We need a rotary cam switch of our own for the tyre changers. It starts and reverses the turntable motor: pedal down turns the table one way, pedal up the other, and with the foot off it goes back to off by itself. We'll need about 60,000 a year. The machine is mid-priced and this is a plain working part, so keep it cheap, but it should last 500,000 pedal strokes.

The motor is single-phase, with a main winding and an auxiliary winding with its capacitor. Reversing means swapping the auxiliary winding's ends. At off, both ends of both windings must be cut from the supply, and nothing may close within the first 20 degrees either side, because people brush the pedal. Rate it 16 A, 690 V, AC-23A to IEC 60947-3. Fuse, overload protection and guarding are ours: it sits in a closed but dusty cabinet, so bare terminals are fine. Each terminal takes one or two bare wires of 1.5 to 2.5 mm², carries a number, and must be reachable with a screwdriver from above.

The pedal lever has an 8 mm square hole and a hub 15 mm thick, and an M4 screw in the shaft's end keeps it on. The linkage can swing it 50 degrees each way, so the switch must make and then stop the lever before that. A stamping foot puts 3 N m on the shaft; normal use should take no more than 1.2 N m. The switch hangs on a flat 3 mm bracket with two M4 clearance holes 55 mm apart, left and right of the shaft. Screws go in from the front and nobody can hold a nut behind. Some machines also brace the back with 3 mm sheet that has two M4 holes 36 mm apart, in line with the front ones. You have 80 x 80 mm across the shaft and 110 mm behind the bracket.

The designer's answer:

**What the motor asks of the contacts**

The main winding needs one contact to line and one to neutral, closed in both directions. Each end of the auxiliary winding must reach line one way and neutral the other, which takes four more. That makes six contacts and twelve terminals.

Supply terminals go on one side of the shaft and motor terminals on the other, with line above and neutral below. Two comb links then feed all six supply terminals. On the motor side, a cross link joins the upper and lower terminal in each of the two reversing decks.

| Position | Deck 1 (main) | Deck 2 | Deck 3 |
|---|---|---|---|
| One way | both closed | upper | lower |
| Off | open | open | open |
| Other way | both closed | lower | upper |

If both contacts of a reversing deck closed together, they would short the supply. The dead band about off has to prevent that.

**Layout within 110 mm**

| Choice | Taken | Alternative, and why it loses |
|---|---|---|
| Contacts per deck | Two, above and below one cam: three decks, 88 mm body | One: 27.5 + 6 × 16 + 5 + 7.5 = 136 mm, too long |
| Break | Bridge with two 2 mm gaps in series | One 4 mm gap: 2 mm more travel either cuts the cam's notch into its 14 mm hub, at 6.7 mm radius, or makes the body 4 mm taller |
| Return | Two opposite sprung rollers | One roller: about 142 N for the same torque, all pushing the shaft sideways |
| Stop | Two stacked 2.5 mm steel plates | One plate: twice the pressure on the plastic lugs |
| Terminal screws | Both rows lean upward | Straight sideways: no access from above |

From the front come a housing with the return mechanism, three decks at 16 mm pitch, an end plate and a rear cover. The body is 69 mm high and 67 mm wide.

**Making and breaking 16 A**

A cam of 12.5 mm radius holds two followers out. Each carries a brass bridge with silver tin oxide tips, 2 mm clear of the fixed tips. Notch centres lie 47° from the followers and notches reach 23° to each side, so a notch's edge arrives at 47 − 23 = 24°. Tips meet at about 39°, and the stop is at 45°.

At the stop the follower can sink nearly 1 mm further than the bridge needs. The contact spring therefore rests wholly on the tips, also as they wear. Its rate is 0.69 N/mm, and closed it is squeezed by 14.5 − 9.9 = 4.6 mm, which gives 3.2 N. On the way back, the notch's flank pushes the bridge off.

The narrowest conductor is a cross link's leg: 3.6 × 1.2 = 4.3 mm², or 3.7 A/mm² at 16 A.

**Coming back to off**

A wheel on the shaft has four eccentric arcs. A roller rests in the notch between two arcs, above and below, and this centres the shaft. In 45° the arcs lift each roller 4.7 mm, and its spring goes from 26 to 71 N. At the stop the rollers return 2 × 71 N × 4.3 mm/rad = 0.61 N m. The arcs still drive back from 55°, well past the stop.

The 1.4 mm spring wire bears 8 × 71 × 9.1 / (π × 1.4³) × 1.23 = about 740 MPa, roughly 35% of its strength.

**Stopping a stamping foot**

Steel arms on the square meet nylon lugs at 45°. Two contacts at a 9.5 mm lever take 3,000 / (2 × 9.5) = 158 N each. Over 2.9 × 5 mm, that is 11 MPa on average. The lugs are drafted, so the front plate touches first and its front edge presses harder. The stop plates sit directly behind the front bush, so this torque never reaches wheel or cams. The 8 mm square itself sees 3,000 / (0.208 × 8³) = 28 MPa.

**Terminals reached from above**

The upper screws lean up by 40° and the lower by 65°. Decks and rear cover have a waist on each side, through which the driver reaches the lower row. A 6 mm blade passes the upper heads and the cross links. Wires of the upper row cross that path, so the lower row is wired first. Number tags lie in the waist.

A collar drawn from the 2 mm contact gives 3.8 mm of thread. With 2.5 mm² wires and a link under the head, 8 − (0.9 + 1.45 + 1.8 + 1.2) = 2.65 mm of screw remains in it, the clamp being 1.45 mm thick over its beads.

**Bolts among live parts**

Two M4 × 90 bolts, 36 mm apart, hold the stack and also take the rear brace. Polyester sleeves cover them through the decks. Their heads are sunk in the front face, which stays flat for the bracket. The nuts for the bracket's screws lie captive behind the front wall.

**Materials and processes at 60,000 a year**

| Pieces | Material | Process and what it asks |
|---|---|---|
| Decks, end plate | Phenolic | Thermoset moulding: slots open along the shaft, 0.8° draft, thick walls cored; a side slide for each deck's rim groove |
| Housing, closing plate, rear cover | Flame-retardant PA6 | Injection moulding: ribs, cored pockets |
| Cams; return wheel | Flame-retardant PA6; PA6-GF30 | Injection moulding, pulled along the bore |
| Bush, slides | Acetal | Injection moulding: gates off the running faces |
| Followers; chamber covers; tags | PBT-GF30; clear PC; PA6 | Injection moulding: no undercuts; side pins for the covers' vents |
| Shaft | Free-cutting steel, zinc plated | Square bar sawn, grooved, drilled and tapped |
| Fixed contacts, links, bridges | Brass; contacts and links nickel plated | Stamping: holes clear of bends |
| Stop plates, head plates, wire clamps | Mild steel, zinc plated | Stamping: webs about one thickness or more |
| Springs | Spring steel | Coiling, closed ends |

Phenolic keeps its shape beside hot terminals, which matters more here than toughness. Screws, nuts, washers, shaft clip, dowel-pin rollers, contact rivets and sleeving are bought.

**Assembly**

1. Rivet the tips into contacts and bridges.
2. Into the housing go mounting nuts, bush, shaft with clip and stop plates, wheel, then greased slides with rollers and springs. The closing plate shuts them in.
3. Tie bolts with head plates enter from the front; their sleeves guide the decks.
4. Each deck gets its cam, contacts, followers with bridges and springs, covers and tags. Dogs on the cam hubs keep the stack from closing if a cam is in the wrong deck or out of step with the cam before it. The first cam also goes in half a turn round, which swaps the two directions; the continuity test has to catch that.
5. Add end plate, rear cover and nuts, then links, clamps and screws.
6. Test continuity in all three positions, then insulation.

**Check against the brief**

| Target | Verdict |
|---|---|
| Reverses; both windings cut at both ends | Met by the contact table |
| Nothing closes within 20° | Met: fully open to 24° |
| Makes and stops before 50° | Met: about 39° and 45° |
| Returns by itself | Missed: dry, it could stall; greased, to be tested |
| 3 N m on the stops | To be tested: 11 MPa on average, more at the front edge; yield estimated near 12 N m |
| 1.2 N m in use | To be tested: springs need 0.67 N m at most, about 0.9 estimated with friction |
| 500,000 strokes | To be tested, springs and contacts alike |
| 16 A, 690 V, AC-23A | To be tested |
| Lever hub 15 mm, bracket 3 mm | Length met: the square stands out 19.5 mm, for 18 mm; hold on the lever missed until its washer is wider |
| Holes at 55 and 36 mm, 3 mm brace | Met: about 1.4 mm of bolt beyond the nut with the brace |
| 80 × 80 × 110 mm | Met: 69 × 67 mm, 97 mm to the bolt ends |
| Wires, numbers, driver from above | Wires and driver met, lower row wired first; numbers not in the model yet: the tags' blank panels must be marked |
| Dusty cabinet | To be tested: the chambers are covered but vented |
| Cheap | Not costed |

Weak spots I can't accept:

- **Grease.** Greased, the return has an estimated 2.4 times the torque that opening the contacts needs. Run dry, the followers could stall it, and the table would keep turning with the foot off. Before release, cams, followers and return must be changed together so that every contact opens without grease, still within 1.2 N m at the shaft and with nothing closing within 20°, and proved on degreased, dusty switches. The model doesn't have this change yet: it still shows the cams, followers and return that need grease.
- **Overswing.** A released shaft can swing through off. At worst an open gap shrinks to an estimated 1.1 mm for an instant. In a reversing deck an arc across it could short the supply, so the gap must be shown to hold at 690 V, or the return damped.
- **Insulation.** Phenolic tracks more readily than nylon, and creepage between motor terminals of neighbouring decks is only about 10 mm. This is the first thing to test. Before that, the phenolic grade's tracking index and the creepage path must be checked against IEC 60947-1 for 690 V, and the rim grooves deepened if the path is short.
- **Lever washer.** It overlaps the lever by only 0.5 mm at the middle of each flat, enough against drifting but not against a hard pull. A large M4 washer, 12 mm across, must replace it; the model still has the 9 mm one.

A weak spot I accept:

- **Terminal screws.** They come right out when fully undone.

design.py (build123d, millimetres) builds the pieces and their assembly, and ends with product, the parts list, where each made piece names the folder of its shop programs. Its other words: bodies: what moves as one, the first standing still; joins: how the copies of a body hold; joints: a tree, each at 0 in the pose drawn; stops: copies that meet at the end of a range; followers: pushed along until they touch; springs: their two ends; order: each copy with the way it comes from, and how far; show: about six seconds of the product at work; stands: false if it is held, hung or bolted down; mounted: what a wall, door or bench holds; part_of: the larger machine; yearly: how many are made in a year; spec: the ratings, loads, sizes and flows of such a product; turn: leaves its place by turning. Part 1 of 2:

FILE: design.py
"""Three-deck reversing cam switch, 16 A 690 V, with spring return from 45 degrees each way.

The comb links feed the upper contacts with line and the lower with neutral. Either way, the first deck switches
the motor's main winding; the other two, each with a cross link, reverse its auxiliary winding.
Pieces of the stack are drawn with Z along the shaft and Y up.
"""
from math import cos, radians, sin, sqrt, tan

from build123d import *


# Stack
RADIUS, FLAT = 34.5, 33.5
HOUSING, FLOOR, POCKET, REAR, DECKS = 27.5, 5, 11, 7.5, 3
PITCH = FLOOR + POCKET
LENGTH = HOUSING + DECKS * PITCH + FLOOR + REAR
PLATE = 2.5  # closing plate, sunk in the housing
WAIST, WAIST_R, BLEND_R = 19, 7, 7  # apex of the square notch, its root radius, its blends
WALL, FACE_WALL, RIB, DRAFT = 2.4, 3, 1.6, 0.8
PLAY = 0.15  # a side, between mouldings
TIE_SPACING, TIE_LENGTH, BOLT_HOLE, TIE_BOSS_R = 36, 90, 4.4, 5.5  # the bolts' ends also take a rear bracket, to 3 mm thick
HEAD_POCKET, HEAD_DEPTH = (7.3, 17), 8.2  # holds the M4 hexagon head from turning
HEAD_PLATE, HEAD_PLATE_HOLE = (6.9, 13, 1.2), 4.2  # 0.3 N m at the nut presses the nylon with 6 MPa under this plate and 12 under the washer
SLEEVE_D, SLEEVE_BORE, SLEEVE_L, SLEEVE_HOLE = 4.9, 4.1, 70, 5.2  # over 15 mm of creepage from any live part to a tie bolt
MOUNT_SPACING = 55  # two M4 screws from the machine's bracket, into captive nuts
SPIGOT_AT, SPIGOT_D, SPIGOT_H = (12.5, 11), 3.4, 2
KEY, KEY_PLAY = 1.5, 0.1  # contacts, followers and covers are keyed this deep into the floors on both sides; 2 mm of solid floor stays between
RIM_GROOVE, RIM_DEPTH, RIM_FROM = 2, 3, 23.6  # over 10 mm of creepage between the motor terminals of two decks
CORING_X, CORING_Y = 19, (-13, -5.2)  # limits of the pocket in a deck's thickest walls

# Shaft
SQUARE, SQUARE_R, SHAFT_OUT = 8, 0.5, 19.5
LEVER_ROOM, LEVER_WASHER = 3.6, 0.8  # the lever's screw is only started
SHAFT_IN, LEVER_SCREW, TAP_DEPTH, DRILL_DEPTH = 77, 12, 12, 15
HUB_R, FLANGE_R, FLANGE = 7, 8.3, 2
DOG, WIDE_DOG, NARROW_DOG = 2, 4, 2  # on the hubs: a cam in a wrong deck or at a wrong turn keeps the stack from closing
CLIP_D, CLIP, CLIP_GROOVE = 7, 0.9, 0.95  # DIN 6799 size 7

# Return mechanism and stop
THROW = 45
ARM_L, ARM_W, ARM_ROOT, ARM, ARM_R = 12, 8, 7.5, 2.5, 1  # stop plate
STOP_PLATES, LUG_R, SWING_R = 2, 9, 13  # 3 N m presses the lugs with 11 MPa; they yield at 12 N m
LOBE, LOBE_AT, WHEEL_R, WHEEL = 8, (5.5, 1.5), 13.4, 12
ROLLER_D, ROLLER, ROLLER_LEAD = 4, 10, 0.63  # ISO 8734 pin
SLIDE_W, SLIDE_L, SLIDE_SEAT = 13.8, 11.5, 3.5
CHANNEL_DEPTH, CHANNEL_END, RIB_W, SLOT_W, SPRING_WALL = 14.1, 27, 17.4, 11.2, 31.4
RETURN_SPRING = {"wire": 1.4, "outer": 10.5, "active_coils": 5.5, "free_length": 20.7}  # 26 to 71 N; wire EN 10270-1 DH
# Greased, the shaft takes 0.5 to 0.9 N m, and springs back with over twice what opening the contacts needs

# Cams and contacts
CAM_R, CAM, NOTCH_R = 12.5, 3, 8.7  # at full throw a follower can sink 1 mm further than the bridge needs
NOTCH_AT, NOTCH_ANGLE = THROW + 2, 23  # the bridges stay fully open for 25 degrees each side of off, and close at 39
FOLLOWER_W, NOSE_R, NOSE_ANGLE, PEG = 6, 1.5, 40, 2.3
POST, POST_L, POST_HOLE = 3, 7.7, 3.2
STRIP, BEND_R, CORNER_R = 1.2, 1, 0.8
CONTACT, CONTACT_BEND_R, COLLAR = 2, 1.6, 1.8  # strip and collar give the terminal screw 3.8 mm of thread
CONTACT_W, CONTACT_Y, CONTACT_IN, CONTACT_END, CONTACT_END_R = POCKET - 2 * PLAY, 18.3, 6, 4.5, 2.5
EAR_L = 10.5  # the ears of a fixed contact take the wire's pull
RIVET_X, RIVET_D, RIVET_H, RIVET_HOLE = 10, 5, 1.2, 2.6
BRIDGE_L, BRIDGE_W, BRIDGE_R, GAP, UNDER_BRIDGE = 27.6, 9, 2, 2, 1.5
CONTACT_SPRING = {"wire": 0.5, "outer": 5.6, "active_coils": 7, "free_length": 14.5}  # 3.2 N on a closed bridge

# Chamber covers
COVER_R, COVER_APEX, COVER_SLOPE, COVER_LAP = RADIUS, 10, 35, 1.5
COVER_ARCH, COVER_SIDE, WINDOW_W, WINDOW_DEPTH = 2.1, 1.8, 34.5, 0.3
VENT_D, VENT_AT = 1.5, (19.2, 26.1)
CHAMBER_W, COVER_SEAT, TONGUE_R = 28.6, 31.8, 30

# Terminals: the middle of each screw's seat, and how far the screw leans up
UPPER_AT, UPPER_LEAN = (23.2, 13.1), 40
LOWER_AT, LOWER_LEAN = (24.6, -18.8), 65
THREAD, THREAD_PITCH = 4, 0.7
TERMINAL_SCREW, TIP_ROOM = 8, 6.4
HEAD_D, HEAD_H = 7, 2.6
CLAMP_L, CLAMP_W, CLAMP, CLAMP_FLAT, CLAMP_LIP = 8.6, 10.4, 1, 7.8, 0.8  # fills the pocket; its edges are turned down round the wires
BEAD_SPACING, BEAD_R, BEAD = 3.6, 0.6, 0.45  # two beads across the wires grip them from 0.5 mm2
CLAMP_NICK = 1.2  # between the two wires, at each end
FINGER_W, FINGER_REACH, COMB_BACK, COMB_BEND, COMB_R, COMB_RELIEF = 10.5, 7.2, 5.4, 65, 2.5, 1.4
CROSS_W = 3.6  # 4.3 mm2; passes beside the tag
TAG_W, TAG_FOOT, TAG, TAG_X, TAG_RIM = 8.4, 10, 1.6, 22.3, 0.8
NUT_AF, NUT, WASHER, LOCK_WASHER = 7, 3.2, 0.5, 0.9  # M4


def roller_radius(turn):
    """How far from the axis the wheel holds a roller."""
    centre = Vector(LOBE_AT).rotate(Axis.Z, turn)
    return centre.Y + sqrt((LOBE + ROLLER_D / 2) ** 2 - centre.X**2)


SLOPE = tan(radians(DRAFT))
ROLLER_Y, LIFT = roller_radius(0), roller_radius(THROW) - roller_radius(0)
RAILS = PLATE + CHANNEL_DEPTH  # the slides' floor, from the housing's rim
BRIDGE_Y = CONTACT_Y + 2 * RIVET_H + GAP
RETURN_SPRING["fitted_length"] = round(SPRING_WALL - SLOPE * (PLATE + RAILS) / 2 - ROLLER_Y - SLIDE_SEAT, 2)
CONTACT_SPRING["fitted_length"] = round(COVER_SEAT - BRIDGE_Y - STRIP, 2)
ARM_AT = FACE_WALL + PLAY + FLANGE  # stations behind the front face
CLIP_AT = ARM_AT + STOP_PLATES * ARM
SLEEVE_AT = LENGTH - WALL - 2 * PLAY - SLEEVE_L
WHEEL_AT = HOUSING - PLATE - 2 * PLAY
TIES = [(TIE_SPACING / 2, 0), (-TIE_SPACING / 2, 0)]
MOUNTS = [(MOUNT_SPACING / 2, 0), (-MOUNT_SPACING / 2, 0)]
SPIGOTS = [(side * SPIGOT_AT[0], SPIGOT_AT[1]) for side in (1, -1)]
UPPER, LOWER = Location(UPPER_AT, UPPER_LEAN - 90), Location(LOWER_AT, LOWER_LEAN - 90)  # X along the wire, Y along the screw
UPRIGHT, FLIP, HALF_TURN = Rot(-90, 0, 0), Rot(0, 180, 0), Rot(0, 0, 180)
VENTS = [Pos(side * VENT_AT[0], VENT_AT[1], (POCKET + COVER_LAP) / 2) * UPRIGHT for side in (1, -1)]
BASE, TOP = (Align.CENTER, Align.CENTER, Align.MIN), (Align.CENTER, Align.CENTER, Align.MAX)
ABOVE, CORNER = (Align.CENTER, Align.MIN), (Align.MIN, Align.MIN)


def drafted(sketch, height, angle=DRAFT):
    """A sketch drawn up along Z, or down if the height is negative, narrowing by the draft."""
    way, bodies = (0, 0, 1 if height > 0 else -1), []
    for face in sketch.faces():
        with BuildPart() as body:
            extrude(face, abs(height), dir=way)
            draft(body.faces().filter_by(Plane.XY, reverse=True), Plane(face.center(), z_dir=way), angle)
        bodies.append(body.part)
    return bodies


def pins(d, places, z, height):
    """Core pins, d across at z and widening from there."""
    with BuildSketch(Plane.XY.offset(z)) as tips:
        with Locations(*places):
            Circle(d / 2)
    return drafted(tips.sketch, height, -DRAFT)


def vee(apex, slope):
    """A wedge that opens upward from a point on the Y axis."""
    rise = apex + 2 * RADIUS * tan(radians(slope))
    with BuildSketch() as wedge:
        Polygon((0, apex), (2 * RADIUS, rise), (-2 * RADIUS, rise))
    return wedge.sketch


def waisted():
    """Outline of the decks, the end plate and the rear cover."""
    with BuildSketch() as outline:
        Circle(RADIUS)
        with PolarLocations(0, 2, 90):
            add(vee(WAIST, 45), mode=Mode.SUBTRACT)
        fillet([v for v in outline.vertices() if abs(v.Y) > 1], BLEND_R)
        fillet([v for v in outline.vertices() if abs(v.Y) < 1], WAIST_R)
    return outline.sketch


def flatted(inset=0):
    """Outline of the front housing, or of what lies inside it."""
    with BuildSketch() as outline:
        Circle(RADIUS - inset)
        Rectangle(2 * (FLAT - inset), 3 * RADIUS, mode=Mode.INTERSECT)
    return outline.sketch


def square_hole():
    with BuildSketch() as hole:
        RectangleRounded(SQUARE + PLAY, SQUARE + PLAY, SQUARE_R)
    return hole.sketch


def strip_section(line, thickness=STRIP, radius=BEND_R, play=0):
    """Section of a bent strip, from the corners of its centre line."""
    with BuildSketch() as section:
        with BuildLine():
            FilletPolyline(*line, radius=radius + thickness / 2)
        trace(line_width=thickness)
        if play:
            offset(amount=play, kind=Kind.INTERSECTION)
    return section.sketch


def corners(strip, end):
    """The edges through a strip's thickness at one of its ends."""
    return [e for e in strip.edges() if (e.center() - Vector(end.X, end.Y, e.center().Z)).length < 0.01]


def on(seat, along, above):
    return (seat * Pos(along, above)).position


def contact_line(seat):
    """From the contact's inner end, level to its bend, and out under the screw."""
    level = (CONTACT_Y - CONTACT / 2) * (1 if seat.position.Y > 0 else -1)
    end, way = on(seat, CONTACT_END, -CONTACT / 2), seat.x_axis.direction
    return [Vector(CONTACT_IN, level), end + way * ((level - end.Y) / way.Y), end]


def cross_line():
    """From the lower terminal, up behind its screw, to the upper terminal."""
    knee, end = on(LOWER, -CLAMP_L / 2 - BEND_R - STRIP / 2, STRIP / 2), on(UPPER, 0, STRIP / 2)
    shoulder = Axis(knee, LOWER.y_axis.direction).intersect(Axis(end, UPPER.x_axis.direction))
    return [on(LOWER, 0, STRIP / 2), knee, shoulder, end]


def comb_line():
    """From the fingers' tips, about a screw's seat, to the edge of the back."""
    bend = Vector(FINGER_REACH, STRIP / 2)
    return [Vector(-CLAMP_L / 2, STRIP / 2), bend, bend + Vector(COMB_BACK, 0).rotate(Axis.Z, -COMB_BEND)]


def cover_inside(play=0):
    with BuildSketch() as room:
        Circle(COVER_R - COVER_ARCH - play)
        add(vee(COVER_APEX + (COVER_SIDE + play) / cos(radians(COVER_SLOPE)), COVER_SLOPE), mode=Mode.INTERSECT)
        Rectangle(CHAMBER_W - 2 * play, BRIDGE_Y + GAP, align=ABOVE)
    return room.sketch


def keyways():
    """Slots in both faces of a floor, for the contacts' ears and the followers' pegs."""
    with BuildSketch() as slots:
        with GridLocations(2 * CONTACT_IN + EAR_L, 2 * CONTACT_Y - CONTACT, 2, 2):
            Rectangle(EAR_L + 2 * KEY_PLAY, CONTACT + 2 * KEY_PLAY)
        with PolarLocations(0, 2), Locations((0, NOTCH_R)):
            Rectangle(PEG + 2 * KEY_PLAY, BRIDGE_Y + 2 * PLAY - NOTCH_R, align=ABOVE)
    return slots.sketch


def front_slots():
    """In a floor's front face: the keyways, and slots for the covers' tongues."""
    with BuildSketch() as slots:
        add(vee(COVER_APEX, COVER_SLOPE))
        add(cover_inside(), mode=Mode.SUBTRACT)
        Circle(TONGUE_R + PLAY, mode=Mode.INTERSECT)
        mirror(about=Plane.XZ)
        add(keyways())
    return slots.sketch


def make_floor():
    """The wall before a row of terminals, with the cams' bearing."""
    with BuildPart() as floor:
        add(drafted(waisted(), FLOOR))
        add(pins(2 * (HUB_R + PLAY), [(0, 0)], 0, FLOOR) + pins(SLEEVE_HOLE, TIES, 0, FLOOR), mode=Mode.SUBTRACT)
    return floor.part


def make_end_plate():
    with BuildPart() as plate:
        add(make_floor())
        add(pins(SPIGOT_D + 2 * PLAY, SPIGOTS, 0, FLOOR), mode=Mode.SUBTRACT)
        extrude(front_slots(), KEY, dir=(0, 0, 1), mode=Mode.SUBTRACT)
    return plate.part


def make_closing_plate():
    """Shuts the return mechanism in and locates the first deck. Its two tubes keep the mounting nuts in their pockets."""
    with BuildPart() as plate:
        add(drafted(flatted(WALL + 0.2), -PLATE))
        with BuildSketch(Plane.XY.offset(-PLATE)) as tubes:
            with Locations(*MOUNTS):
                Circle(NUT_AF / 2 - 0.2)
                Circle(BOLT_HOLE / 2, mode=Mode.SUBTRACT)
        add(drafted(tubes.sketch, PLATE + FACE_WALL + NUT + 2 * PLAY - HOUSING))
        with Locations(*SPIGOTS):
            Cylinder(SPIGOT_D / 2, SPIGOT_H, align=BASE)
        with Locations(*TIES):
            Hole(SLEEVE_HOLE / 2)
        Hole(HUB_R + 0.5)  # the wheel runs in the deck behind
    return plate.part


def deck_walls(behind_screw):
    """Plan of the walls on one side of a deck."""
    guide, guide_top, chamber, stop = FOLLOWER_W / 2 + PLAY, BRIDGE_Y - GAP - UNDER_BRIDGE, CHAMBER_W / 2, CONTACT_IN - KEY_PLAY
    with BuildSketch() as walls:
        with BuildSketch() as half:  # follower's slot, contact chamber and cover's seat
            Polygon((guide, 0), (RADIUS, 0), (RADIUS, RADIUS), (chamber, RADIUS), (chamber, CONTACT_Y - CONTACT / 2),
                    (stop, CONTACT_Y - CONTACT / 2), (stop, guide_top), (guide, guide_top))
            with BuildSketch(mode=Mode.SUBTRACT):
                add(vee(COVER_APEX - PLAY, COVER_SLOPE))
                Rectangle(CHAMBER_W - 1, 2 * RADIUS, align=ABOVE, mode=Mode.SUBTRACT)
            with Locations((RIVET_X, CONTACT_Y - CONTACT)):
                Rectangle(RIVET_D - 0.6, 2, mode=Mode.SUBTRACT)
            mirror(about=Plane.XZ)
        add(waisted(), mode=Mode.INTERSECT)
        with Locations(TIES[0]):  # shows as a round rib between the tags
            Circle(TIE_BOSS_R)
        Circle(CAM_R + 0.5, mode=Mode.SUBTRACT)
        for seat, behind, sunk in ((UPPER, CLAMP_L / 2 + 2, CONTACT / 2), (LOWER, behind_screw, CONTACT + KEY_PLAY)):  # contact slots and terminal pockets
            add(strip_section(contact_line(seat), CONTACT, CONTACT_BEND_R, KEY_PLAY), mode=Mode.SUBTRACT)
            with Locations(seat * Pos(-behind, -sunk)):
                Rectangle(RADIUS, RADIUS / 2, align=CORNER, mode=Mode.SUBTRACT)
        with Locations((chamber + 3.4, CONTACT_Y - CONTACT / 2)):  # leaves a wall that shuts the chamber over the upper contact
            Rectangle(RADIUS, RADIUS, align=CORNER, mode=Mode.SUBTRACT)
        with Locations(UPPER):  # room for the screw's tip
            Rectangle(TIP_ROOM, 2 * (TERMINAL_SCREW - 1.5), mode=Mode.SUBTRACT)
    return walls.sketch


def deck_coring(behind_screw):
    """Plan of the pocket in the wall between the cam and a lower terminal."""
    with BuildSketch() as pocket:
        with Locations((0, CORING_Y[0])):
            Rectangle(CORING_X, CORING_Y[1] - CORING_Y[0], align=CORNER)
        Circle(CAM_R + 0.5 + WALL, mode=Mode.SUBTRACT)
        with Locations(LOWER * Pos(-behind_screw - WALL, -RADIUS)):
            Rectangle(RADIUS, 2 * RADIUS, align=CORNER, mode=Mode.SUBTRACT)
        fillet(pocket.vertices(), 0.8)
    return Plane.XY.offset(PITCH) * pocket.sketch


def rim_groove():
    """Runs round the floor's edge on the motor's side."""
    with BuildPart() as groove:
        with BuildSketch(Plane.YZ.offset(RIM_FROM)):
            with Locations((0, FLOOR / 2)):
                Rectangle(2 * RADIUS, RIM_GROOVE)
        extrude(amount=RADIUS, taper=-DRAFT)
        with BuildSketch():
            offset(waisted(), -RIM_DEPTH)
        extrude(amount=FLOOR, mode=Mode.SUBTRACT)
    return groove.part


def tag_section(play=0):
    with BuildSketch() as section:
        Polygon((0, -TAG_FOOT / 2), (TAG, -TAG_W / 2), (TAG, TAG_W / 2), (0, TAG_FOOT / 2))
        if play:
            offset(amount=play, kind=Kind.INTERSECTION)
    return section.sketch


def make_deck():
    """Its walls stand toward the rear, and the next floor shuts its slots. The comb links lie on its -X side."""
    comb_side, motor_side = CLAMP_L / 2 + 0.4, CLAMP_L / 2 + BEND_R + STRIP + 0.2  # room behind the lower screws, also for a cross link
    with BuildPart() as deck:
        add(make_floor())
        add(drafted(deck_walls(comb_side), PITCH))
        add(drafted(deck_coring(comb_side), FACE_WALL - PITCH), mode=Mode.SUBTRACT)
        mirror(about=Plane.YZ, mode=Mode.REPLACE)
        add(drafted(deck_walls(motor_side), PITCH))
        add(drafted(deck_coring(motor_side), FACE_WALL - PITCH), mode=Mode.SUBTRACT)
        add(rim_groove(), mode=Mode.SUBTRACT)
        extrude(front_slots(), KEY, dir=(0, 0, 1), mode=Mode.SUBTRACT)
        extrude(Plane.XY.offset(FLOOR) * keyways(), KEY, dir=(0, 0, -1), mode=Mode.SUBTRACT)
        with BuildSketch(Plane.XY.offset(FLOOR)) as grooves:  # the covers stand in these
            add(vee(COVER_APEX - PLAY, COVER_SLOPE))
            add(cover_inside(PLAY), mode=Mode.SUBTRACT)
            with Locations((0, COVER_SEAT - 1.5)):
                Rectangle(CHAMBER_W, RADIUS, align=ABOVE)
            mirror(about=Plane.XZ)
        extrude(grooves.sketch, COVER_LAP + 2 * PLAY, dir=(0, 0, -1), mode=Mode.SUBTRACT)
        with BuildSketch(Plane.XY.offset(PITCH)) as tips:  # room for the lower screws' tips, over a ledge
            with Locations(LOWER * Pos(-TIP_ROOM / 2, 0)):
                Rectangle(2 * TIP_ROOM, 2 * TIP_ROOM, align=(Align.MIN, Align.MAX))
            mirror(about=Plane.YZ)
        add(drafted(tips.sketch, -(POCKET + TIP_ROOM) / 2), mode=Mode.SUBTRACT)
        with BuildSketch(Plane.XY.offset(PITCH)) as dovetails:
            with PolarLocations(TAG_X, 2):
                add(tag_section(PLAY))
        add(drafted(dovetails.sketch, -TAG_W - 2 * PLAY), mode=Mode.SUBTRACT)
        with Locations(*[(x, y, PITCH) for x, y in SPIGOTS]):
            Cylinder(SPIGOT_D / 2, SPIGOT_H, align=BASE)
        with Locations(*SPIGOTS):
            Cylinder(SPIGOT_D / 2 + PLAY, SPIGOT_H + 0.5, align=BASE, mode=Mode.SUBTRACT)
        add(pins(SLEEVE_HOLE, TIES, 0, PITCH), mode=Mode.SUBTRACT)
    return deck.part

def make_front_housing():
    """Drawn from its rim, with Z toward the front face."""
    inside = HOUSING - FACE_WALL
    with BuildPart() as housing:
        add(drafted(flatted(), HOUSING))
        fillet(housing.edges().group_by(Axis.Z)[-1], 0.8)
        add(drafted(flatted(WALL), PLATE), mode=Mode.SUBTRACT)  # seat of the closing plate
        with BuildSketch() as coring:  # four cored quarters between the ribs
            add(flatted(WALL))
            Circle(WHEEL_R + 2.5, mode=Mode.SUBTRACT)
            Rectangle(RIB_W, 2 * RADIUS, mode=Mode.SUBTRACT)
            Rectangle(2 * RADIUS, SLEEVE_HOLE, mode=Mode.SUBTRACT)
            with Locations(*TIES):
                Circle(SLEEVE_HOLE / 2 + RIB, mode=Mode.SUBTRACT)
            with Locations(*MOUNTS):
                RegularPolygon(NUT_AF / 2 + PLAY + RIB, 6, major_radius=False, rotation=30, mode=Mode.SUBTRACT)
            fillet([v for v in coring.vertices() if abs(v.X) < TIE_SPACING / 2], 0.8)
        add(drafted(coring.sketch, inside), mode=Mode.SUBTRACT)
        with BuildSketch(Plane.XY.offset(inside)) as pads:  # behind the bolt heads' pockets
            with Locations(*TIES):
                SlotOverall(HEAD_POCKET[1] + 2 * WALL, HEAD_POCKET[0] + 2 * WALL, rotation=90)
        add(drafted(pads.sketch, -HEAD_DEPTH + FACE_WALL - WALL))
        with BuildSketch(Plane.XY.offset(HOUSING)) as pockets:
            with Locations(*TIES):
                SlotOverall(HEAD_POCKET[1], HEAD_POCKET[0], rotation=90)
        add(drafted(pockets.sketch, -HEAD_DEPTH), mode=Mode.SUBTRACT)
        with BuildSketch() as channel:  # room for the wheel and the slides
            Circle(WHEEL_R + 0.6)
            Rectangle(SLIDE_W + 2 * (PLAY + SLOPE * RAILS), 2 * CHANNEL_END)
        add(drafted(channel.sketch, RAILS), mode=Mode.SUBTRACT)
        with BuildSketch() as slots:  # seats of the return springs
            with GridLocations(0, SPRING_WALL + SWING_R, 1, 2):
                Rectangle(SLOT_W, SPRING_WALL - SWING_R)
            fillet([v for v in slots.vertices() if abs(v.Y) < CHANNEL_END], 3)
        add(drafted(slots.sketch, inside), mode=Mode.SUBTRACT)
        with BuildSketch(Plane.XY.offset(RAILS)) as swing:  # the stop plate swings between two lugs
            Circle(SWING_R)
            with PolarLocations(0, 2):
                add(vee((ARM_W / 2 + SLOPE * (HOUSING - ARM_AT - RAILS)) / cos(radians(THROW)), THROW), mode=Mode.SUBTRACT)
            Circle(LUG_R)
        add(drafted(swing.sketch, inside - RAILS), mode=Mode.SUBTRACT)
        with BuildSketch(Plane.XY.offset(inside)) as hexagons:  # for the M4 mounting nuts, behind the front wall
            with Locations(*MOUNTS):
                RegularPolygon((NUT_AF + PLAY) / 2, 6, major_radius=False, rotation=30)
        add(drafted(hexagons.sketch, -inside, -DRAFT), mode=Mode.SUBTRACT)
        sleeve_end = HOUSING - SLEEVE_AT + 2 * PLAY
        add(pins(BOLT_HOLE, TIES, HOUSING - HEAD_DEPTH, HEAD_DEPTH - HOUSING) + pins(SLEEVE_HOLE, TIES, sleeve_end, -sleeve_end), mode=Mode.SUBTRACT)
        with Locations(*MOUNTS):
            Hole(BOLT_HOLE / 2)
        Hole(HUB_R + PLAY)
    return housing.part

def make_rear_cover():
    """Drawn with Z toward the rear."""
    with BuildPart() as cover:
        add(drafted(waisted(), REAR))
        fillet(cover.edges().group_by(Axis.Z)[-1], 1.5)
        with Locations(*TIES):  # flat seats for the washers, out to the waist
            Cylinder(NUT_AF / 2 + 0.2, REAR, align=BASE)
        with BuildSketch() as coring:
            offset(waisted(), -WALL)
            Circle(HUB_R + 0.6, mode=Mode.SUBTRACT)
            Rectangle(RIB, 2 * RADIUS, mode=Mode.SUBTRACT)
            Rectangle(2 * RADIUS, RIB, mode=Mode.SUBTRACT)
            with Locations(*TIES):
                Circle(BOLT_HOLE / 2 + 2, mode=Mode.SUBTRACT)
        add(drafted(coring.sketch, REAR - WALL), mode=Mode.SUBTRACT)
        Cylinder(HUB_R, FLOOR / 2 - PLAY, align=TOP)  # thrust ring for the last cam
        with Locations((0, 0, REAR - WALL)):
            Cone(HUB_R - 1.6, HUB_R - 1.8, REAR + FLOOR / 2 - WALL, align=TOP, mode=Mode.SUBTRACT)
        with Locations(*[(x, y, REAR - WALL) for x, y in SPIGOTS]):
            Cylinder(SPIGOT_D / 2, REAR - WALL + SPIGOT_H, align=TOP)
        with Locations(*TIES):
            Hole(BOLT_HOLE / 2)
        add(pins(SLEEVE_HOLE, TIES, REAR - WALL, WALL - REAR), mode=Mode.SUBTRACT)
    return cover.part


def make_head_plate():
    """Spreads a tie bolt's pull over the floor of its pocket."""
    with BuildPart() as plate:
        with BuildSketch():
            SlotOverall(HEAD_PLATE[1], HEAD_PLATE[0], rotation=90)
            Circle(HEAD_PLATE_HOLE / 2, mode=Mode.SUBTRACT)
        extrude(amount=HEAD_PLATE[2])
    return plate.part


def make_shaft():
    with BuildPart() as shaft:
        with BuildSketch(Plane.XY.offset(-SHAFT_IN)):
            RectangleRounded(SQUARE, SQUARE, SQUARE_R)  # 8 mm square drive of the pedal lever
        extrude(amount=SHAFT_IN + SHAFT_OUT)
        with BuildSketch(Plane.XY.offset(-CLIP_AT)):
            Circle(SQUARE)
            Circle(CLIP_D / 2, mode=Mode.SUBTRACT)
        extrude(amount=-CLIP_GROOVE, mode=Mode.SUBTRACT)
        with Locations((0, 0, SHAFT_OUT)):
            Hole(THREAD / 2, TAP_DEPTH)
            Hole((THREAD - THREAD_PITCH) / 2, DRILL_DEPTH)
    return shaft.part


def make_bush():
    """The square shaft's round journal in the front wall."""
    with BuildPart() as bush:
        Cylinder(FLANGE_R, FLANGE, align=BASE)
        Cylinder(HUB_R, ARM_AT, align=BASE)
        extrude(square_hole(), ARM_AT, mode=Mode.SUBTRACT)
    return bush.part


def stop_outline():
    """Corners of the stop plate: two arms on a hub."""
    quarter = [(ARM_L, ARM_W / 2), (ARM_ROOT, ARM_W / 2), (ARM_W / 2, ARM_ROOT)]
    half = quarter + [(-x, y) for x, y in reversed(quarter)]
    return half + [(-x, -y) for x, y in half]


def make_stop_plate():
    with BuildPart() as plate:
        with BuildSketch() as outline:
            Polygon(*stop_outline())
            fillet(outline.vertices(), ARM_R)
            add(square_hole(), mode=Mode.SUBTRACT)
        extrude(amount=ARM)
    return plate.part


def make_on_hub(disc, front, rear, notches, dogs=None):
    """A disc on a hub that sleeves the square shaft, drafted both ways from Z = 0.
    The dogs on its front end enter the notches in the hub before it; each is given as a width and its angles."""
    with BuildPart() as rotor:
        add(disc)
        with BuildSketch() as journal:
            Circle(HUB_R)
        for length in (front + DOG if dogs else front, -rear):
            add(drafted(journal.sketch, length))
            add(drafted(square_hole(), length, -DRAFT), mode=Mode.SUBTRACT)
        with BuildSketch(Plane.XY.offset(-rear)) as slots:
            with Locations(*[Rot(0, 0, angle) * Pos(HUB_R, 0) for angle in notches[1]]):
                Rectangle(HUB_R, notches[0] + 2 * PLAY)
        extrude(slots.sketch, DOG, mode=Mode.SUBTRACT)
        if dogs:
            with BuildSketch(Plane.XY.offset(front)) as beside:
                Circle(FLANGE_R)
                with Locations(*[Rot(0, 0, angle) * Pos(HUB_R, 0) for angle in dogs[1]]):
                    Rectangle(HUB_R, dogs[0], mode=Mode.SUBTRACT)
            extrude(beside.sketch, DOG, mode=Mode.SUBTRACT)
    return rotor.part


def make_return_wheel():
    with BuildPart() as wheel:
        with BuildSketch() as lobes:
            with GridLocations(2 * LOBE_AT[0], 2 * LOBE_AT[1], 2, 2):
                Circle(LOBE)
            Circle(WHEEL_R, mode=Mode.INTERSECT)
        add(drafted(lobes.sketch, WHEEL))
        with BuildSketch() as coring:
            with PolarLocations(0, 2):
                SlotArc(Edge.make_circle(HUB_R + 1.8, start_angle=-36, end_angle=36), 3.2)
        add(drafted(coring.sketch, WHEEL), mode=Mode.SUBTRACT)
    return make_on_hub(wheel.part, WHEEL_AT - CLIP_AT - CLIP_GROOVE, HOUSING + FLOOR / 2 - PLAY - WHEEL_AT, notches=(NARROW_DOG, [0, 180]))


def make_slide():
    """Its origin lies on the roller's axis, and Z runs outward."""
    with BuildPart() as slide:
        with BuildSketch():
            RectangleRounded(SLIDE_W, SLIDE_W, 1)
        extrude(amount=SLIDE_L, taper=DRAFT)
        with BuildSketch(Plane.XY.offset(SLIDE_L)):
            Circle(RETURN_SPRING["outer"] / 2 + 0.3)
        extrude(amount=SLIDE_SEAT - SLIDE_L, taper=DRAFT, mode=Mode.SUBTRACT)
        with BuildSketch(Plane.XZ):
            with Locations((0, -PLAY / 2)):
                Circle((ROLLER_D + PLAY) / 2)
        extrude(amount=ROLLER / 2 + PLAY, both=True, mode=Mode.SUBTRACT)
    return slide.part


def make_cam(closes_at, notches, dogs):
    """A notch closes a contact when it comes under its follower. The flanks lift evenly."""
    flank = [Vector(r, 0).rotate(Axis.Z, a) for r, a in ((NOTCH_R, 0), ((NOTCH_R + CAM_R) / 2, NOTCH_ANGLE / 2), (CAM_R, NOTCH_ANGLE))]
    with BuildPart() as cam:
        with BuildSketch(mode=Mode.PRIVATE) as notch:
            with BuildLine():
                ThreePointArc(*flank)
                Line(flank[-1], (2 * CAM_R, 0))
                mirror(about=Plane.XZ)
            make_face()
        with BuildSketch():
            Circle(CAM_R)
            with Locations(*[Rot(0, 0, angle) for angle in closes_at]):
                add(notch.sketch, mode=Mode.SUBTRACT)
        extrude(amount=CAM)
    return make_on_hub(cam.part, (PITCH + CAM) / 2 - PLAY, (PITCH - CAM) / 2 - PLAY, notches, dogs)


def make_main_cam():
    """Its two narrow dogs fit only the return wheel."""
    return make_cam([90 - NOTCH_AT, 90 + NOTCH_AT, NOTCH_AT - 90, -90 - NOTCH_AT], notches=(WIDE_DOG, [0]), dogs=(NARROW_DOG, [0, 180]))


def make_reversing_cam():
    """Its notch lies opposite its dog, so that the second goes on only half a turn from the first."""
    return make_cam([90 - NOTCH_AT, NOTCH_AT - 90], notches=(WIDE_DOG, [180]), dogs=(WIDE_DOG, [0]))


def make_follower():
    """Its origin is the tip of its nose. Pegs at nose and top run in the floors' keyways, and keep it from cocking."""
    top, half = BRIDGE_Y - CAM_R, FOLLOWER_W / 2
    point = NOSE_R - NOSE_R / sin(radians(NOSE_ANGLE))
    shoulder = point + half / tan(radians(NOSE_ANGLE))
    with BuildPart() as follower:
        with BuildSketch() as outline:
            Polygon((0, point), (half, shoulder), (half, top), (-half, top), (-half, shoulder))
            fillet(outline.vertices().sort_by(Axis.Y)[0], NOSE_R)
            with Locations((0, (shoulder + top - 1.6) / 2)):
                SlotOverall(top - shoulder - 1.6, FOLLOWER_W - 3.2, rotation=90, mode=Mode.SUBTRACT)
        for way in (1, -1):
            add(drafted(outline.sketch, way * (POCKET / 2 + KEY - 2 * PLAY)))
            with BuildSketch(Plane.XY.offset(way * (POCKET / 2 - PLAY))) as beside:
                with GridLocations(PEG + FOLLOWER_W, 0, 2, 1):
                    Rectangle(FOLLOWER_W, RADIUS)
            extrude(beside.sketch, way * KEY, mode=Mode.SUBTRACT)
        with Locations((0, top + (POST_L - STRIP) / 2)):  # keys the bridge and keeps the spring upright
            Box(POST, POST_L + STRIP, POST)
    return follower.part


def make_chamber_cover():
    with BuildPart() as cover:
        with BuildSketch() as section:
            Circle(COVER_R)
            Rectangle(WINDOW_W, 2 * RADIUS, mode=Mode.SUBTRACT)
            Circle(COVER_R - WINDOW_DEPTH)
            add(vee(COVER_APEX, COVER_SLOPE), mode=Mode.INTERSECT)
            add(cover_inside(), mode=Mode.SUBTRACT)
            with Locations((0, COVER_SEAT)):  # the spring's seat, between two ribs
                Rectangle(CONTACT_SPRING["outer"] + 1, 1, align=ABOVE)
                with GridLocations(CONTACT_SPRING["outer"] + 1.7, 0, 2, 1):
                    Rectangle(1.4, 2.6)
        add(drafted(section.sketch, POCKET + COVER_LAP + KEY))
        with BuildSketch(Plane.XY.offset(POCKET + COVER_LAP)) as arch:  # leaves two tongues that enter the next floor
            Circle(2 * RADIUS)
            Circle(TONGUE_R, mode=Mode.SUBTRACT)
        extrude(arch.sketch, KEY, mode=Mode.SUBTRACT)
        with Locations(*VENTS):
            Cylinder(VENT_D / 2, RADIUS, align=BASE, mode=Mode.SUBTRACT)
    return cover.part


def make_fixed_contact(seat):
    line = contact_line(seat)
    with BuildPart() as contact:
        extrude(strip_section(line, CONTACT, CONTACT_BEND_R), CONTACT_W / 2, both=True)
        with Locations(line[0]):  # ears
            Box(EAR_L, CONTACT, CONTACT_W + 2 * KEY, align=(Align.MIN, Align.CENTER, Align.CENTER))
        fillet(corners(contact, line[0]), CORNER_R)
        fillet(corners(contact, line[-1]), CONTACT_END_R)  # leaves 5.5 mm of air round the floor to the next terminal
        with Locations(seat * UPRIGHT):  # drawn collar, tapped M4
            Cylinder((THREAD + CONTACT) / 2, CONTACT + COLLAR, align=TOP)
            Hole(THREAD / 2, CONTACT + COLLAR)
        with Locations(Pos(RIVET_X, line[0].Y) * UPRIGHT):
            Hole(RIVET_HOLE / 2)
    return contact.part


def make_upper_contact():
    return make_fixed_contact(UPPER)


def make_lower_contact():
    return make_fixed_contact(LOWER)


def make_bridge():
    with BuildPart() as bridge:
        with BuildSketch():
            RectangleRounded(BRIDGE_L, BRIDGE_W, BRIDGE_R)
            Rectangle(POST_HOLE, POST_HOLE, mode=Mode.SUBTRACT)
            with GridLocations(2 * RIVET_X, 0, 2, 1):
                Circle(RIVET_HOLE / 2, mode=Mode.SUBTRACT)
        extrude(amount=STRIP)
    return bridge.part


def over_clamp(depth):
    """All that lies above a face of the wire clamp, which is depth under its top."""
    top, edge, run = CLAMP_LIP + CLAMP - depth, CLAMP_FLAT / 2, (CLAMP_W - CLAMP_FLAT) / 2
    with BuildPart() as room:
        with BuildSketch(Plane.YZ) as section:
            half = [(edge, top), (edge + 2 * run, top - 2 * CLAMP_LIP), (edge + 2 * run, CLAMP_W)]
            Polygon(*half, *[(-y, z) for y, z in reversed(half)])
            fillet([v for v in section.vertices() if abs(v.X) < CLAMP_W / 2], 2 * CLAMP)
        extrude(amount=CLAMP_L, both=True)
        with Locations(*[(x, 0, CLAMP_LIP + CLAMP + BEAD_R - BEAD) for x in (BEAD_SPACING / 2, -BEAD_SPACING / 2)]):
            Cylinder(BEAD_R + depth, CLAMP_W + run, rotation=(90, 0, 0))
    return room.part


def make_wire_clamp():
    """X runs along the wires. Without a wire it stands on its turned-down edges."""
    with BuildPart() as clamp:
        with BuildSketch():
            RectangleRounded(CLAMP_L, CLAMP_W, CORNER_R)
            Circle(BOLT_HOLE / 2, mode=Mode.SUBTRACT)
            with GridLocations(CLAMP_L + CLAMP_NICK / 2, 0, 2, 1):
                Circle(CLAMP_NICK, mode=Mode.SUBTRACT)
        extrude(amount=CLAMP_LIP + CLAMP)
        add(over_clamp(CLAMP), mode=Mode.INTERSECT)
        add(over_clamp(0), mode=Mode.SUBTRACT)
    return clamp.part


def make_comb_link():
    """Three forked fingers on one back."""
    line, span = comb_line(), (DECKS - 1) * PITCH + FINGER_W
    back = Location(line[1], -COMB_BEND)
    with BuildPart() as comb:
        extrude(strip_section(line), span / 2, both=True)
        fillet(corners(comb, line[-1]), COMB_R)
        with Locations(*[back * Pos(COMB_RELIEF, 0, z) for z in (PITCH / 2, -PITCH / 2)]):
            Box(RADIUS, RADIUS, PITCH - FINGER_W, align=(Align.MAX, Align.CENTER, Align.CENTER), mode=Mode.SUBTRACT)
        with BuildSketch(Plane.XZ):
            with GridLocations(0, PITCH, 1, DECKS):
                SlotCenterPoint((-CLAMP_L / 2, 0), (0, 0), BOLT_HOLE)
        extrude(amount=STRIP, both=True, mode=Mode.SUBTRACT)
        fillet(corners(comb, line[0]), CORNER_R)
    return comb.part


def make_cross_link():
    """Joins the two far terminals of a deck: two eyes, and a narrow leg along their front edges."""
    with BuildPart() as link:
        extrude(Plane.XY.offset(-CLAMP_W / 2) * strip_section(cross_line()), CROSS_W, dir=(0, 0, 1))
        for seat in (UPPER, LOWER):
            with BuildSketch(Plane(seat * UPRIGHT)):
                RectangleRounded(CLAMP_L, CLAMP_W, CORNER_R)
            extrude(amount=STRIP)
            with Locations(seat * UPRIGHT):
                Cylinder(BOLT_HOLE / 2, 3 * STRIP, mode=Mode.SUBTRACT)
    return link.part


def make_tag():
    with BuildPart() as tag:
        extrude(Plane.ZY * tag_section(), TAG_W / 2, both=True)
        with Locations((0, 0, TAG)):  # sunk panel for the terminal numbers
            Box(TAG_W - 2 * TAG_RIM, TAG_W - 2 * TAG_RIM, 0.6, mode=Mode.SUBTRACT)
    return tag.part


def make_ring(outer, inner, height):
    with BuildPart() as ring:
        Cylinder(outer / 2, height, align=BASE)
        Hole(inner / 2)
    return ring.part


def make_spring(spring):
    return make_ring(spring["outer"], spring["outer"] - 2 * spring["wire"], spring["fitted_length"])


def make_contact_rivet(grip):
    with BuildPart() as rivet:
        Cylinder(RIVET_D / 2, RIVET_H, align=BASE)
        with Locations((0, 0, RIVET_H - 10)):
            Sphere(10, mode=Mode.INTERSECT)  # domed silver face
        Cylinder(RIVET_HOLE / 2, grip, align=TOP)
        with Locations((0, 0, -grip)):
            Cylinder(0.75 * RIVET_HOLE, 0.5, align=TOP)  # headed over
    return rivet.part


def make_pan_screw(length):
    with BuildPart() as screw:
        Cylinder(HEAD_D / 2, HEAD_H, align=BASE)
        fillet(screw.edges().sort_by(Axis.Z)[-1], 1.6)
        Cylinder(THREAD / 2, length, align=TOP)
        chamfer(screw.edges().sort_by(Axis.Z)[0], 0.45)
        for plane in (Plane.XZ, Plane.YZ):  # cross recess
            with BuildSketch(plane):
                Polygon((-0.7, 0.4), (0.7, 0.4), (2.2, 2.7), (-2.2, 2.7))
            extrude(amount=0.5, both=True, mode=Mode.SUBTRACT)
    return screw.part


def make_hexagon(height):
    with BuildPart() as hexagon:
        with BuildSketch():
            RegularPolygon(NUT_AF / 2, 6, major_radius=False)
        extrude(amount=height)
        with BuildPart(mode=Mode.INTERSECT) as turned:
            Cylinder(NUT_AF / 2 + 0.7, height, align=BASE)
            chamfer(turned.edges().filter_by(GeomType.CIRCLE), 0.65)
    return hexagon.part


def make_nut():
    with BuildPart() as nut:
        add(make_hexagon(NUT))
        Hole(THREAD / 2)
    return nut.part


def make_tie_bolt():
    with BuildPart() as bolt:
        add(make_hexagon(2.8))
        Cylinder(THREAD / 2, TIE_LENGTH, align=TOP)
        chamfer(bolt.edges().sort_by(Axis.Z)[0], 0.45)
    return bolt.part


def make_lock_washer():
    with BuildPart() as washer:
        add(make_ring(7.6, 4.1, LOCK_WASHER))
        with Locations(Location((3, 0, LOCK_WASHER / 2), (30, 0, 0))):
            Box(3, 0.3, 3, mode=Mode.SUBTRACT)
    return washer.part


def make_open_lock_washer():
    """The same washer before it is tightened."""
    with BuildPart() as washer:
        with BuildSketch(Plane.XZ):
            with Locations((2.05, 0)):
                Rectangle(1.5, LOCK_WASHER, align=CORNER)
        sweep(path=Edge.make_helix(LOCK_WASHER, 0.97 * LOCK_WASHER, 2.05), is_frenet=True)
    return washer.part


def make_clip():
    with BuildPart() as clip:
        add(make_ring(2 * CLIP_D, CLIP_D, CLIP))
        with BuildSketch():
            Polygon((0, -2.9), (2.5, -2.9), (CLIP_D, -3.6), (CLIP_D, 3.6), (2.5, 2.9), (0, 2.9))
        extrude(amount=CLIP, mode=Mode.SUBTRACT)
    return clip.part


def make_roller():
    with BuildPart() as roller:
        with Locations((0, 0, ROLLER_LEAD)):
            Cylinder(ROLLER_D / 2, ROLLER - ROLLER_LEAD, align=BASE)
        fillet(roller.edges().sort_by(Axis.Z)[-1], 0.08 * ROLLER_D)
        Cone(ROLLER_D / 2 - ROLLER_LEAD * tan(radians(15)), ROLLER_D / 2, ROLLER_LEAD, align=BASE)
    return roller.part


def station(x):
    """The shaft's axis, x behind the front face."""
    return Location(Plane((x, 0, RADIUS), x_dir=(0, -1, 0), z_dir=(-1, 0, 0)))


# Places: a deck's middle with X to the far or the near side, its two chambers, and the screws' seats
floors = [station(HOUSING + k * PITCH) * FLIP for k in range(DECKS)]
far = [floor * Pos(0, 0, FLOOR + POCKET / 2) for floor in floors]
near = [middle * FLIP for middle in far]
chambers = [middle * turn for middle in far for turn in (Rot(), HALF_TURN)]
bridges = [chamber * Pos(0, BRIDGE_Y) * UPRIGHT for chamber in chambers]
slides = [station(HOUSING - (PLATE + RAILS) / 2) * turn * Pos(0, ROLLER_Y) * UPRIGHT for turn in (Rot(), HALF_TURN)]
seats = [side * seat * UPRIGHT for side in near + far for seat in (UPPER, LOWER)]
clamps = [seat * Pos(0, 0, 0 if k // 2 == DECKS else STRIP) for k, seat in enumerate(seats)]  # terminals 1 and 3 have no link
tie_ends = [station(LENGTH) * Pos(tie) * FLIP for tie in TIES]

if __name__ == "__main__":
    deck, cover, follower, bridge, tag = make_deck(), make_chamber_cover(), make_follower(), make_bridge(), make_tag()
    upper, lower, clamp = make_upper_contact(), make_lower_contact(), make_wire_clamp()
    moving_tip, fixed_tip = make_contact_rivet(STRIP), make_contact_rivet(CONTACT)
    comb, cross, cam, slide, roller = make_comb_link(), make_cross_link(), make_reversing_cam(), make_slide(), make_roller()
    contact_spring, return_spring = make_spring(CONTACT_SPRING), make_spring(RETURN_SPRING)
    stop_plate, head_plate, sleeve = make_stop_plate(), make_head_plate(), make_ring(SLEEVE_D, SLEEVE_BORE, SLEEVE_L)
    screw, bolt, nut, lock, washer = make_pan_screw(TERMINAL_SCREW), make_tie_bolt(), make_nut(), make_lock_washer(), make_ring(8, 4.3, WASHER)
    assembly = Compound(children=[
        station(HOUSING) * make_front_housing(),  # Front housing-1
        station(HOUSING) * FLIP * make_closing_plate(),  # Closing plate-1
        *[floor * deck for floor in floors],  # Deck
        station(HOUSING + DECKS * PITCH) * FLIP * make_end_plate(),  # End plate-1
        station(LENGTH - REAR) * FLIP * make_rear_cover(),  # Rear cover-1
        station(0) * make_shaft(),  # Shaft-1
        station(ARM_AT) * make_bush(),  # Bush-1
        *[station(CLIP_AT - k * ARM) * stop_plate for k in range(STOP_PLATES)],  # Stop plate
        station(CLIP_AT + CLIP) * make_clip(),  # Shaft clip-1
        station(WHEEL_AT) * make_return_wheel(),  # Return wheel-1
        *[place * slide for place in slides],  # Slide
        *[place * UPRIGHT * Pos(0, 0, -ROLLER / 2) * roller for place in slides],  # Roller
        *[place * Pos(0, 0, SLIDE_SEAT) * return_spring for place in slides],  # Return spring
        near[0] * Pos(0, 0, -CAM / 2) * make_main_cam(),  # Main cam-1
        *[place * Pos(0, 0, -CAM / 2) * cam for place in (near[1], near[2] * HALF_TURN)],  # Reversing cam
        *[place * Pos(0, CAM_R) * follower for place in chambers],  # Follower
        *[place * bridge for place in bridges],  # Bridge
        *[place * Pos(x, 0) * FLIP * moving_tip for place in bridges for x in (RIVET_X, -RIVET_X)],  # Moving tip
        *[place * Pos(0, 0, STRIP) * contact_spring for place in bridges],  # Contact spring
        *[place * Pos(0, 0, -POCKET / 2 - COVER_LAP - PLAY) * cover for place in chambers],  # Chamber cover
        *[side * upper for side in near + far],  # Upper contact
        *[side * lower for side in near + far],  # Lower contact
        *[side * Pos(RIVET_X, 0) * turn * Pos(0, CONTACT_Y) * UPRIGHT * fixed_tip for side in near + far for turn in (Rot(), HALF_TURN)],  # Fixed tip
        *[floor * turn * Pos(TAG_X, 0, PITCH - TAG_W / 2) * Rot(0, 90, 0) * tag for floor in floors for turn in (Rot(), HALF_TURN)],  # Tag
        *[near[1] * seat * comb for seat in (UPPER, LOWER)],  # Comb link
        *[side * cross for side in far[1:]],  # Cross link
        *[place * clamp for place in clamps],  # Wire clamp
        *[place * Pos(0, 0, CLAMP_LIP + CLAMP) * lock for place in clamps],  # Lock washer
        *[place * Pos(0, 0, CLAMP_LIP + CLAMP + LOCK_WASHER) * screw for place in clamps],  # Terminal screw

        *[station(FACE_WALL + NUT) * Pos(mount) * Rot(0, 0, 30) * nut for mount in MOUNTS],  # Mounting nut
        *[station(HEAD_DEPTH) * Pos(tie) * head_plate for tie in TIES],  # Head plate
        *[station(HEAD_DEPTH - HEAD_PLATE[2]) * Pos(tie) * Rot(0, 0, 30) * bolt for tie in TIES],  # Tie bolt
        *[station(SLEEVE_AT + SLEEVE_L) * Pos(tie) * sleeve for tie in TIES],  # Tie sleeve
        *[place * washer for place in tie_ends],  # Tie washer
        *[place * Pos(0, 0, WASHER) * lock for place in tie_ends],  # Tie lock washer
        *[place * Pos(0, 0, WASHER + LOCK_WASHER) * Rot(0, 0, 30) * nut for place in tie_ends],  # Tie nut
        station(-SHAFT_OUT) * make_ring(9, 4.3, LEVER_WASHER),  # Lever washer-1
        station(-SHAFT_OUT - LEVER_WASHER) * make_open_lock_washer(),  # Lever lock washer-1
        station(-SHAFT_OUT - LEVER_ROOM) * make_pan_screw(LEVER_SCREW),  # Lever screw-1
    ])


def made(folder, material, finish, **more):
    return {"folder": folder, "material": material, "finish": finish, **more}


def thread(male, start, end):
    return [{"male": male, "d": THREAD, "pitch": THREAD_PITCH, "from": start, "to": end}]


def pan_screw(length):
    return {"bought": f"cross-recess pan head screw M4 x {length}, JIS B 1111", "material": "zinc steel", "finish": "zinc steel", "grams": 1.4,
            "threads": thread(True, [0, 0, 0], [0, 0, -length])}


def contact_rivet(shank, grams):
    """Faced with silver tin oxide, which doesn't weld when a motor starts."""
    return {"bought": f"silver contact rivet 5 x 1.2, shank 2.5 x {shank}, 16 A, AgSnO2 face", "material": "copper", "finish": "silver", "grams": grams, "set": True}


def riveted(piece, tips):
    """A strip with its silver tips, put together aside."""
    return {"group": piece, "steps": [{"put": [piece]}] + [{"put": [tip], "from": way, "travel": 5} for tip, way in tips]}


def put(copies, way, travel):
    return {"put": copies, "from": way, "travel": travel}


def names(piece, *numbers):
    return [f"{piece}-{n}" for n in numbers]


NATURAL, PHENOLIC, YELLOW_ZINC = "#cdcfba plastic", "#2e2527 plastic", "brass"  # the third is yellow passivated zinc
SMALL_WASHER = {"bought": "small washer M4, ISO 7092, 4.3 x 8 x 0.5", "material": "zinc steel", "grams": 0.14}
SPRING_WASHER = {"bought": "spring lock washer M4, DIN 127 B, 4.1 x 7.6 x 0.9", "material": "zinc steel", "grams": 0.19}
# Its washers are captive under the rolled thread; their bores are drawn over it
COMBINATION = {"bought": "combination screw M4 x 12 with captive spring and plain washers", "material": "zinc steel", "finish": "zinc steel"}
FRONT, BACK, AXIS = [-1, 0, 0], [1, 0, 0], [0, 0, RADIUS]
outward = [place.z_axis.direction for place in bridges]
poles, terminals = range(1, 2 * DECKS + 1), range(1, 4 * DECKS + 1)
contacts = [f"{row} contact-{n}" for n in poles for row in ("Upper", "Lower")]
cams = ["Main cam-1", "Reversing cam-1", "Reversing cam-2"]


def loaded_deck(k):
    pair, own = (2 * k + 1, 2 * k + 2), [2 * k + 1, 2 * k + 2, 2 * (k + DECKS) + 1, 2 * (k + DECKS) + 2]
    steps = [put([f"Deck-{k + 1}"], BACK, 75), put([cams[k]], BACK, 60)]
    for n in own:
        steps += [riveted(contacts[n - 1], [(f"Fixed tip-{n}", outward[(n - 1) % 2])]), put(["@" + contacts[n - 1]], BACK, 15)]
    for n in pair:
        way = outward[n - 1]
        steps += [{"group": f"plunger {n}", "steps": [
            riveted(f"Bridge-{n}", [(tip, -way) for tip in names("Moving tip", 2 * n - 1, 2 * n)]), {"put": [f"@Bridge-{n}"]},
            put([f"Follower-{n}"], -way, 8), put([f"Contact spring-{n}"], way, 8)]},
            put([f"@plunger {n}"], BACK, 15),
            {"put": [f"Chamber cover-{n}"], "path": [Vector(BACK) * (COVER_LAP + 0.5), way * 15]}]  # pressed on the spring, then slid into its groove
    return steps + [put(names("Tag", *pair), BACK, 15)]


product = {
    "name": "Three-deck reversing cam switch",
    "yearly": 60000,
    "pieces": {
        "Front housing": made("front_housing", "PA6 V0", NATURAL),
        "Closing plate": made("closing_plate", "PA6 V0", NATURAL),
        "Deck": made("deck", "bakelite", PHENOLIC),
        "End plate": made("end_plate", "bakelite", PHENOLIC),
        "Rear cover": made("rear_cover", "PA6 V0", NATURAL),
        "Shaft": made("shaft", "free-cutting steel 11SMnPb30", "zinc steel", threads=thread(False, [0, 0, SHAFT_OUT], [0, 0, SHAFT_OUT - TAP_DEPTH])),
        "Bush": made("bush", "acetal (POM)", NATURAL),
        "Stop plate": made("stop_plate", "steel DC01", "zinc steel"),
        "Return wheel": made("return_wheel", "PA6-GF30", NATURAL),
        "Slide": made("slide", "acetal (POM)", "white plastic"),
        "Return spring": made("return_spring", "spring steel", "steel"),
        "Main cam": made("main_cam", "PA6 V0", NATURAL),
        "Reversing cam": made("reversing_cam", "PA6 V0", NATURAL),
        "Follower": made("follower", "PBT-GF30 V0", NATURAL),
        "Bridge": made("bridge", "brass C260", "brass"),
        "Contact spring": made("contact_spring", "spring steel", "steel"),
        "Chamber cover": made("chamber_cover", "PC V0", "#6e5c5e clear"),
        "Upper contact": made("upper_contact", "brass C260", "nickel", threads=thread(False, on(UPPER, 0, 0), on(UPPER, 0, -CONTACT - COLLAR))),
        "Lower contact": made("lower_contact", "brass C260", "nickel", threads=thread(False, on(LOWER, 0, 0), on(LOWER, 0, -CONTACT - COLLAR))),
        "Tag": made("tag", "PA6 V0", "white plastic"),
        "Comb link": made("comb_link", "brass C260", "nickel"),
        "Cross link": made("cross_link", "brass C260", "nickel"),
        "Wire clamp": made("wire_clamp", "steel DC01", "zinc steel"),
        "Head plate": made("head_plate", "steel DC01", "zinc steel"),
        "Moving tip": contact_rivet(2.5, 0.3),
        "Fixed tip": contact_rivet(3.5, 0.35),
        "Shaft clip": {"bought": "DIN6799 7"},
        "Roller": {"bought": "hardened dowel pin 4 m6 x 10, steel, ISO 8734", "material": "hardened steel, 60 HRC", "finish": "ground steel", "grams": 0.99},
        "Terminal screw": pan_screw(TERMINAL_SCREW),
        "Lever screw": {**pan_screw(LEVER_SCREW), **COMBINATION},
        "Lock washer": {**SPRING_WASHER, "finish": "zinc steel"},
        "Lever washer": {**COMBINATION, "grams": 0.3},
        "Lever lock washer": {**COMBINATION, "grams": 0.2},
        "Mounting nut": {"bought": "ISO4032 M4"},
        "Tie sleeve": {"bought": f"insulating sleeving, polyester, bore {SLEEVE_BORE}, wall 0.4, {SLEEVE_L} long, 7 kV", "material": "PET", "finish": "white plastic", "grams": 0.55},
        "Tie bolt": {"bought": "ISO4017 M4x90"},
        "Tie washer": {**SMALL_WASHER, "finish": YELLOW_ZINC},
        "Tie lock washer": {**SPRING_WASHER, "finish": YELLOW_ZINC},
        "Tie nut": {"bought": "ISO4032 M4", "material": "zinc steel", "finish": YELLOW_ZINC},
    },
    "bodies": {
        "frame": ["Front housing-1"],
        "rotor": ["Shaft-1", "Bush-1", *names("Stop plate", 1, 2), "Shaft clip-1", "Return wheel-1", *cams, "Lever washer-1", "Lever lock washer-1", "Lever screw-1"],
        **{f"slide {n}": [f"Slide-{n}", f"Roller-{n}"] for n in (1, 2)},  # the roller also turns in its seat
        # Only the spring keeps a bridge on its follower, which sinks 1 mm further once the tips meet
        **{f"plunger {n}": [f"Follower-{n}", f"Bridge-{n}", *names("Moving tip", 2 * n - 1, 2 * n)] for n in poles},
    },
    "joins": [
        *[[f"Fixed tip-{n}", contacts[n - 1], "stake"] for n in terminals],
        *[[f"Moving tip-{n}", f"Bridge-{(n + 1) // 2}", "stake"] for n in terminals],
        ["Shaft clip-1", "Shaft-1", "snap"],
    ],
    "joints": [
        {"name": "turn", "type": "hinge", "on": "frame", "moves": "rotor", "at": AXIS, "axis": FRONT, "range": [-THROW, THROW]},
        *[{"name": f"lift {n}", "type": "slide", "on": "frame", "moves": f"slide {n}", "at": place.position, "axis": outward[n - 1], "range": [0, round(LIFT, 2)]}
          for n, place in enumerate(slides, 1)],
        *[{"name": f"contact {n}", "type": "slide", "on": "frame", "moves": f"plunger {n}", "at": place.position, "axis": outward[n - 1], "range": [-GAP, 0]}
          for n, place in enumerate(bridges, 1)],
    ],
    "stops": [
        *[{"joint": "turn", "at": end, "between": ["Stop plate-2", "Front housing-1"]} for end in (-THROW, THROW)],
        *[{"joint": f"contact {n}", "at": -GAP, "between": [f"Moving tip-{2 * n - n % 2}", f"Fixed tip-{n + 2 * DECKS}"]} for n in poles],
    ],
    "followers": [
        *[{"joint": f"lift {n}", "between": [f"Roller-{n}", "Return wheel-1"], "toward": -1} for n in (1, 2)],
        *[{"joint": f"contact {n}", "between": [f"Follower-{n}", cams[(n - 1) // 2]], "toward": -1} for n in poles],
    ],
    "springs": [
        *[{"copy": f"Return spring-{n}", "from": [f"slide {n}", (place * Pos(0, 0, SLIDE_SEAT)).position],
           "to": ["frame", (place * Pos(0, 0, SLIDE_SEAT + RETURN_SPRING["fitted_length"])).position]} for n, place in enumerate(slides, 1)],
        *[{"copy": f"Contact spring-{n}", "from": [f"plunger {n}", (place * Pos(0, 0, STRIP)).position],
           "to": ["frame", (place * Pos(0, 0, STRIP + CONTACT_SPRING["fitted_length"])).position]} for n, place in enumerate(bridges, 1)],
    ],
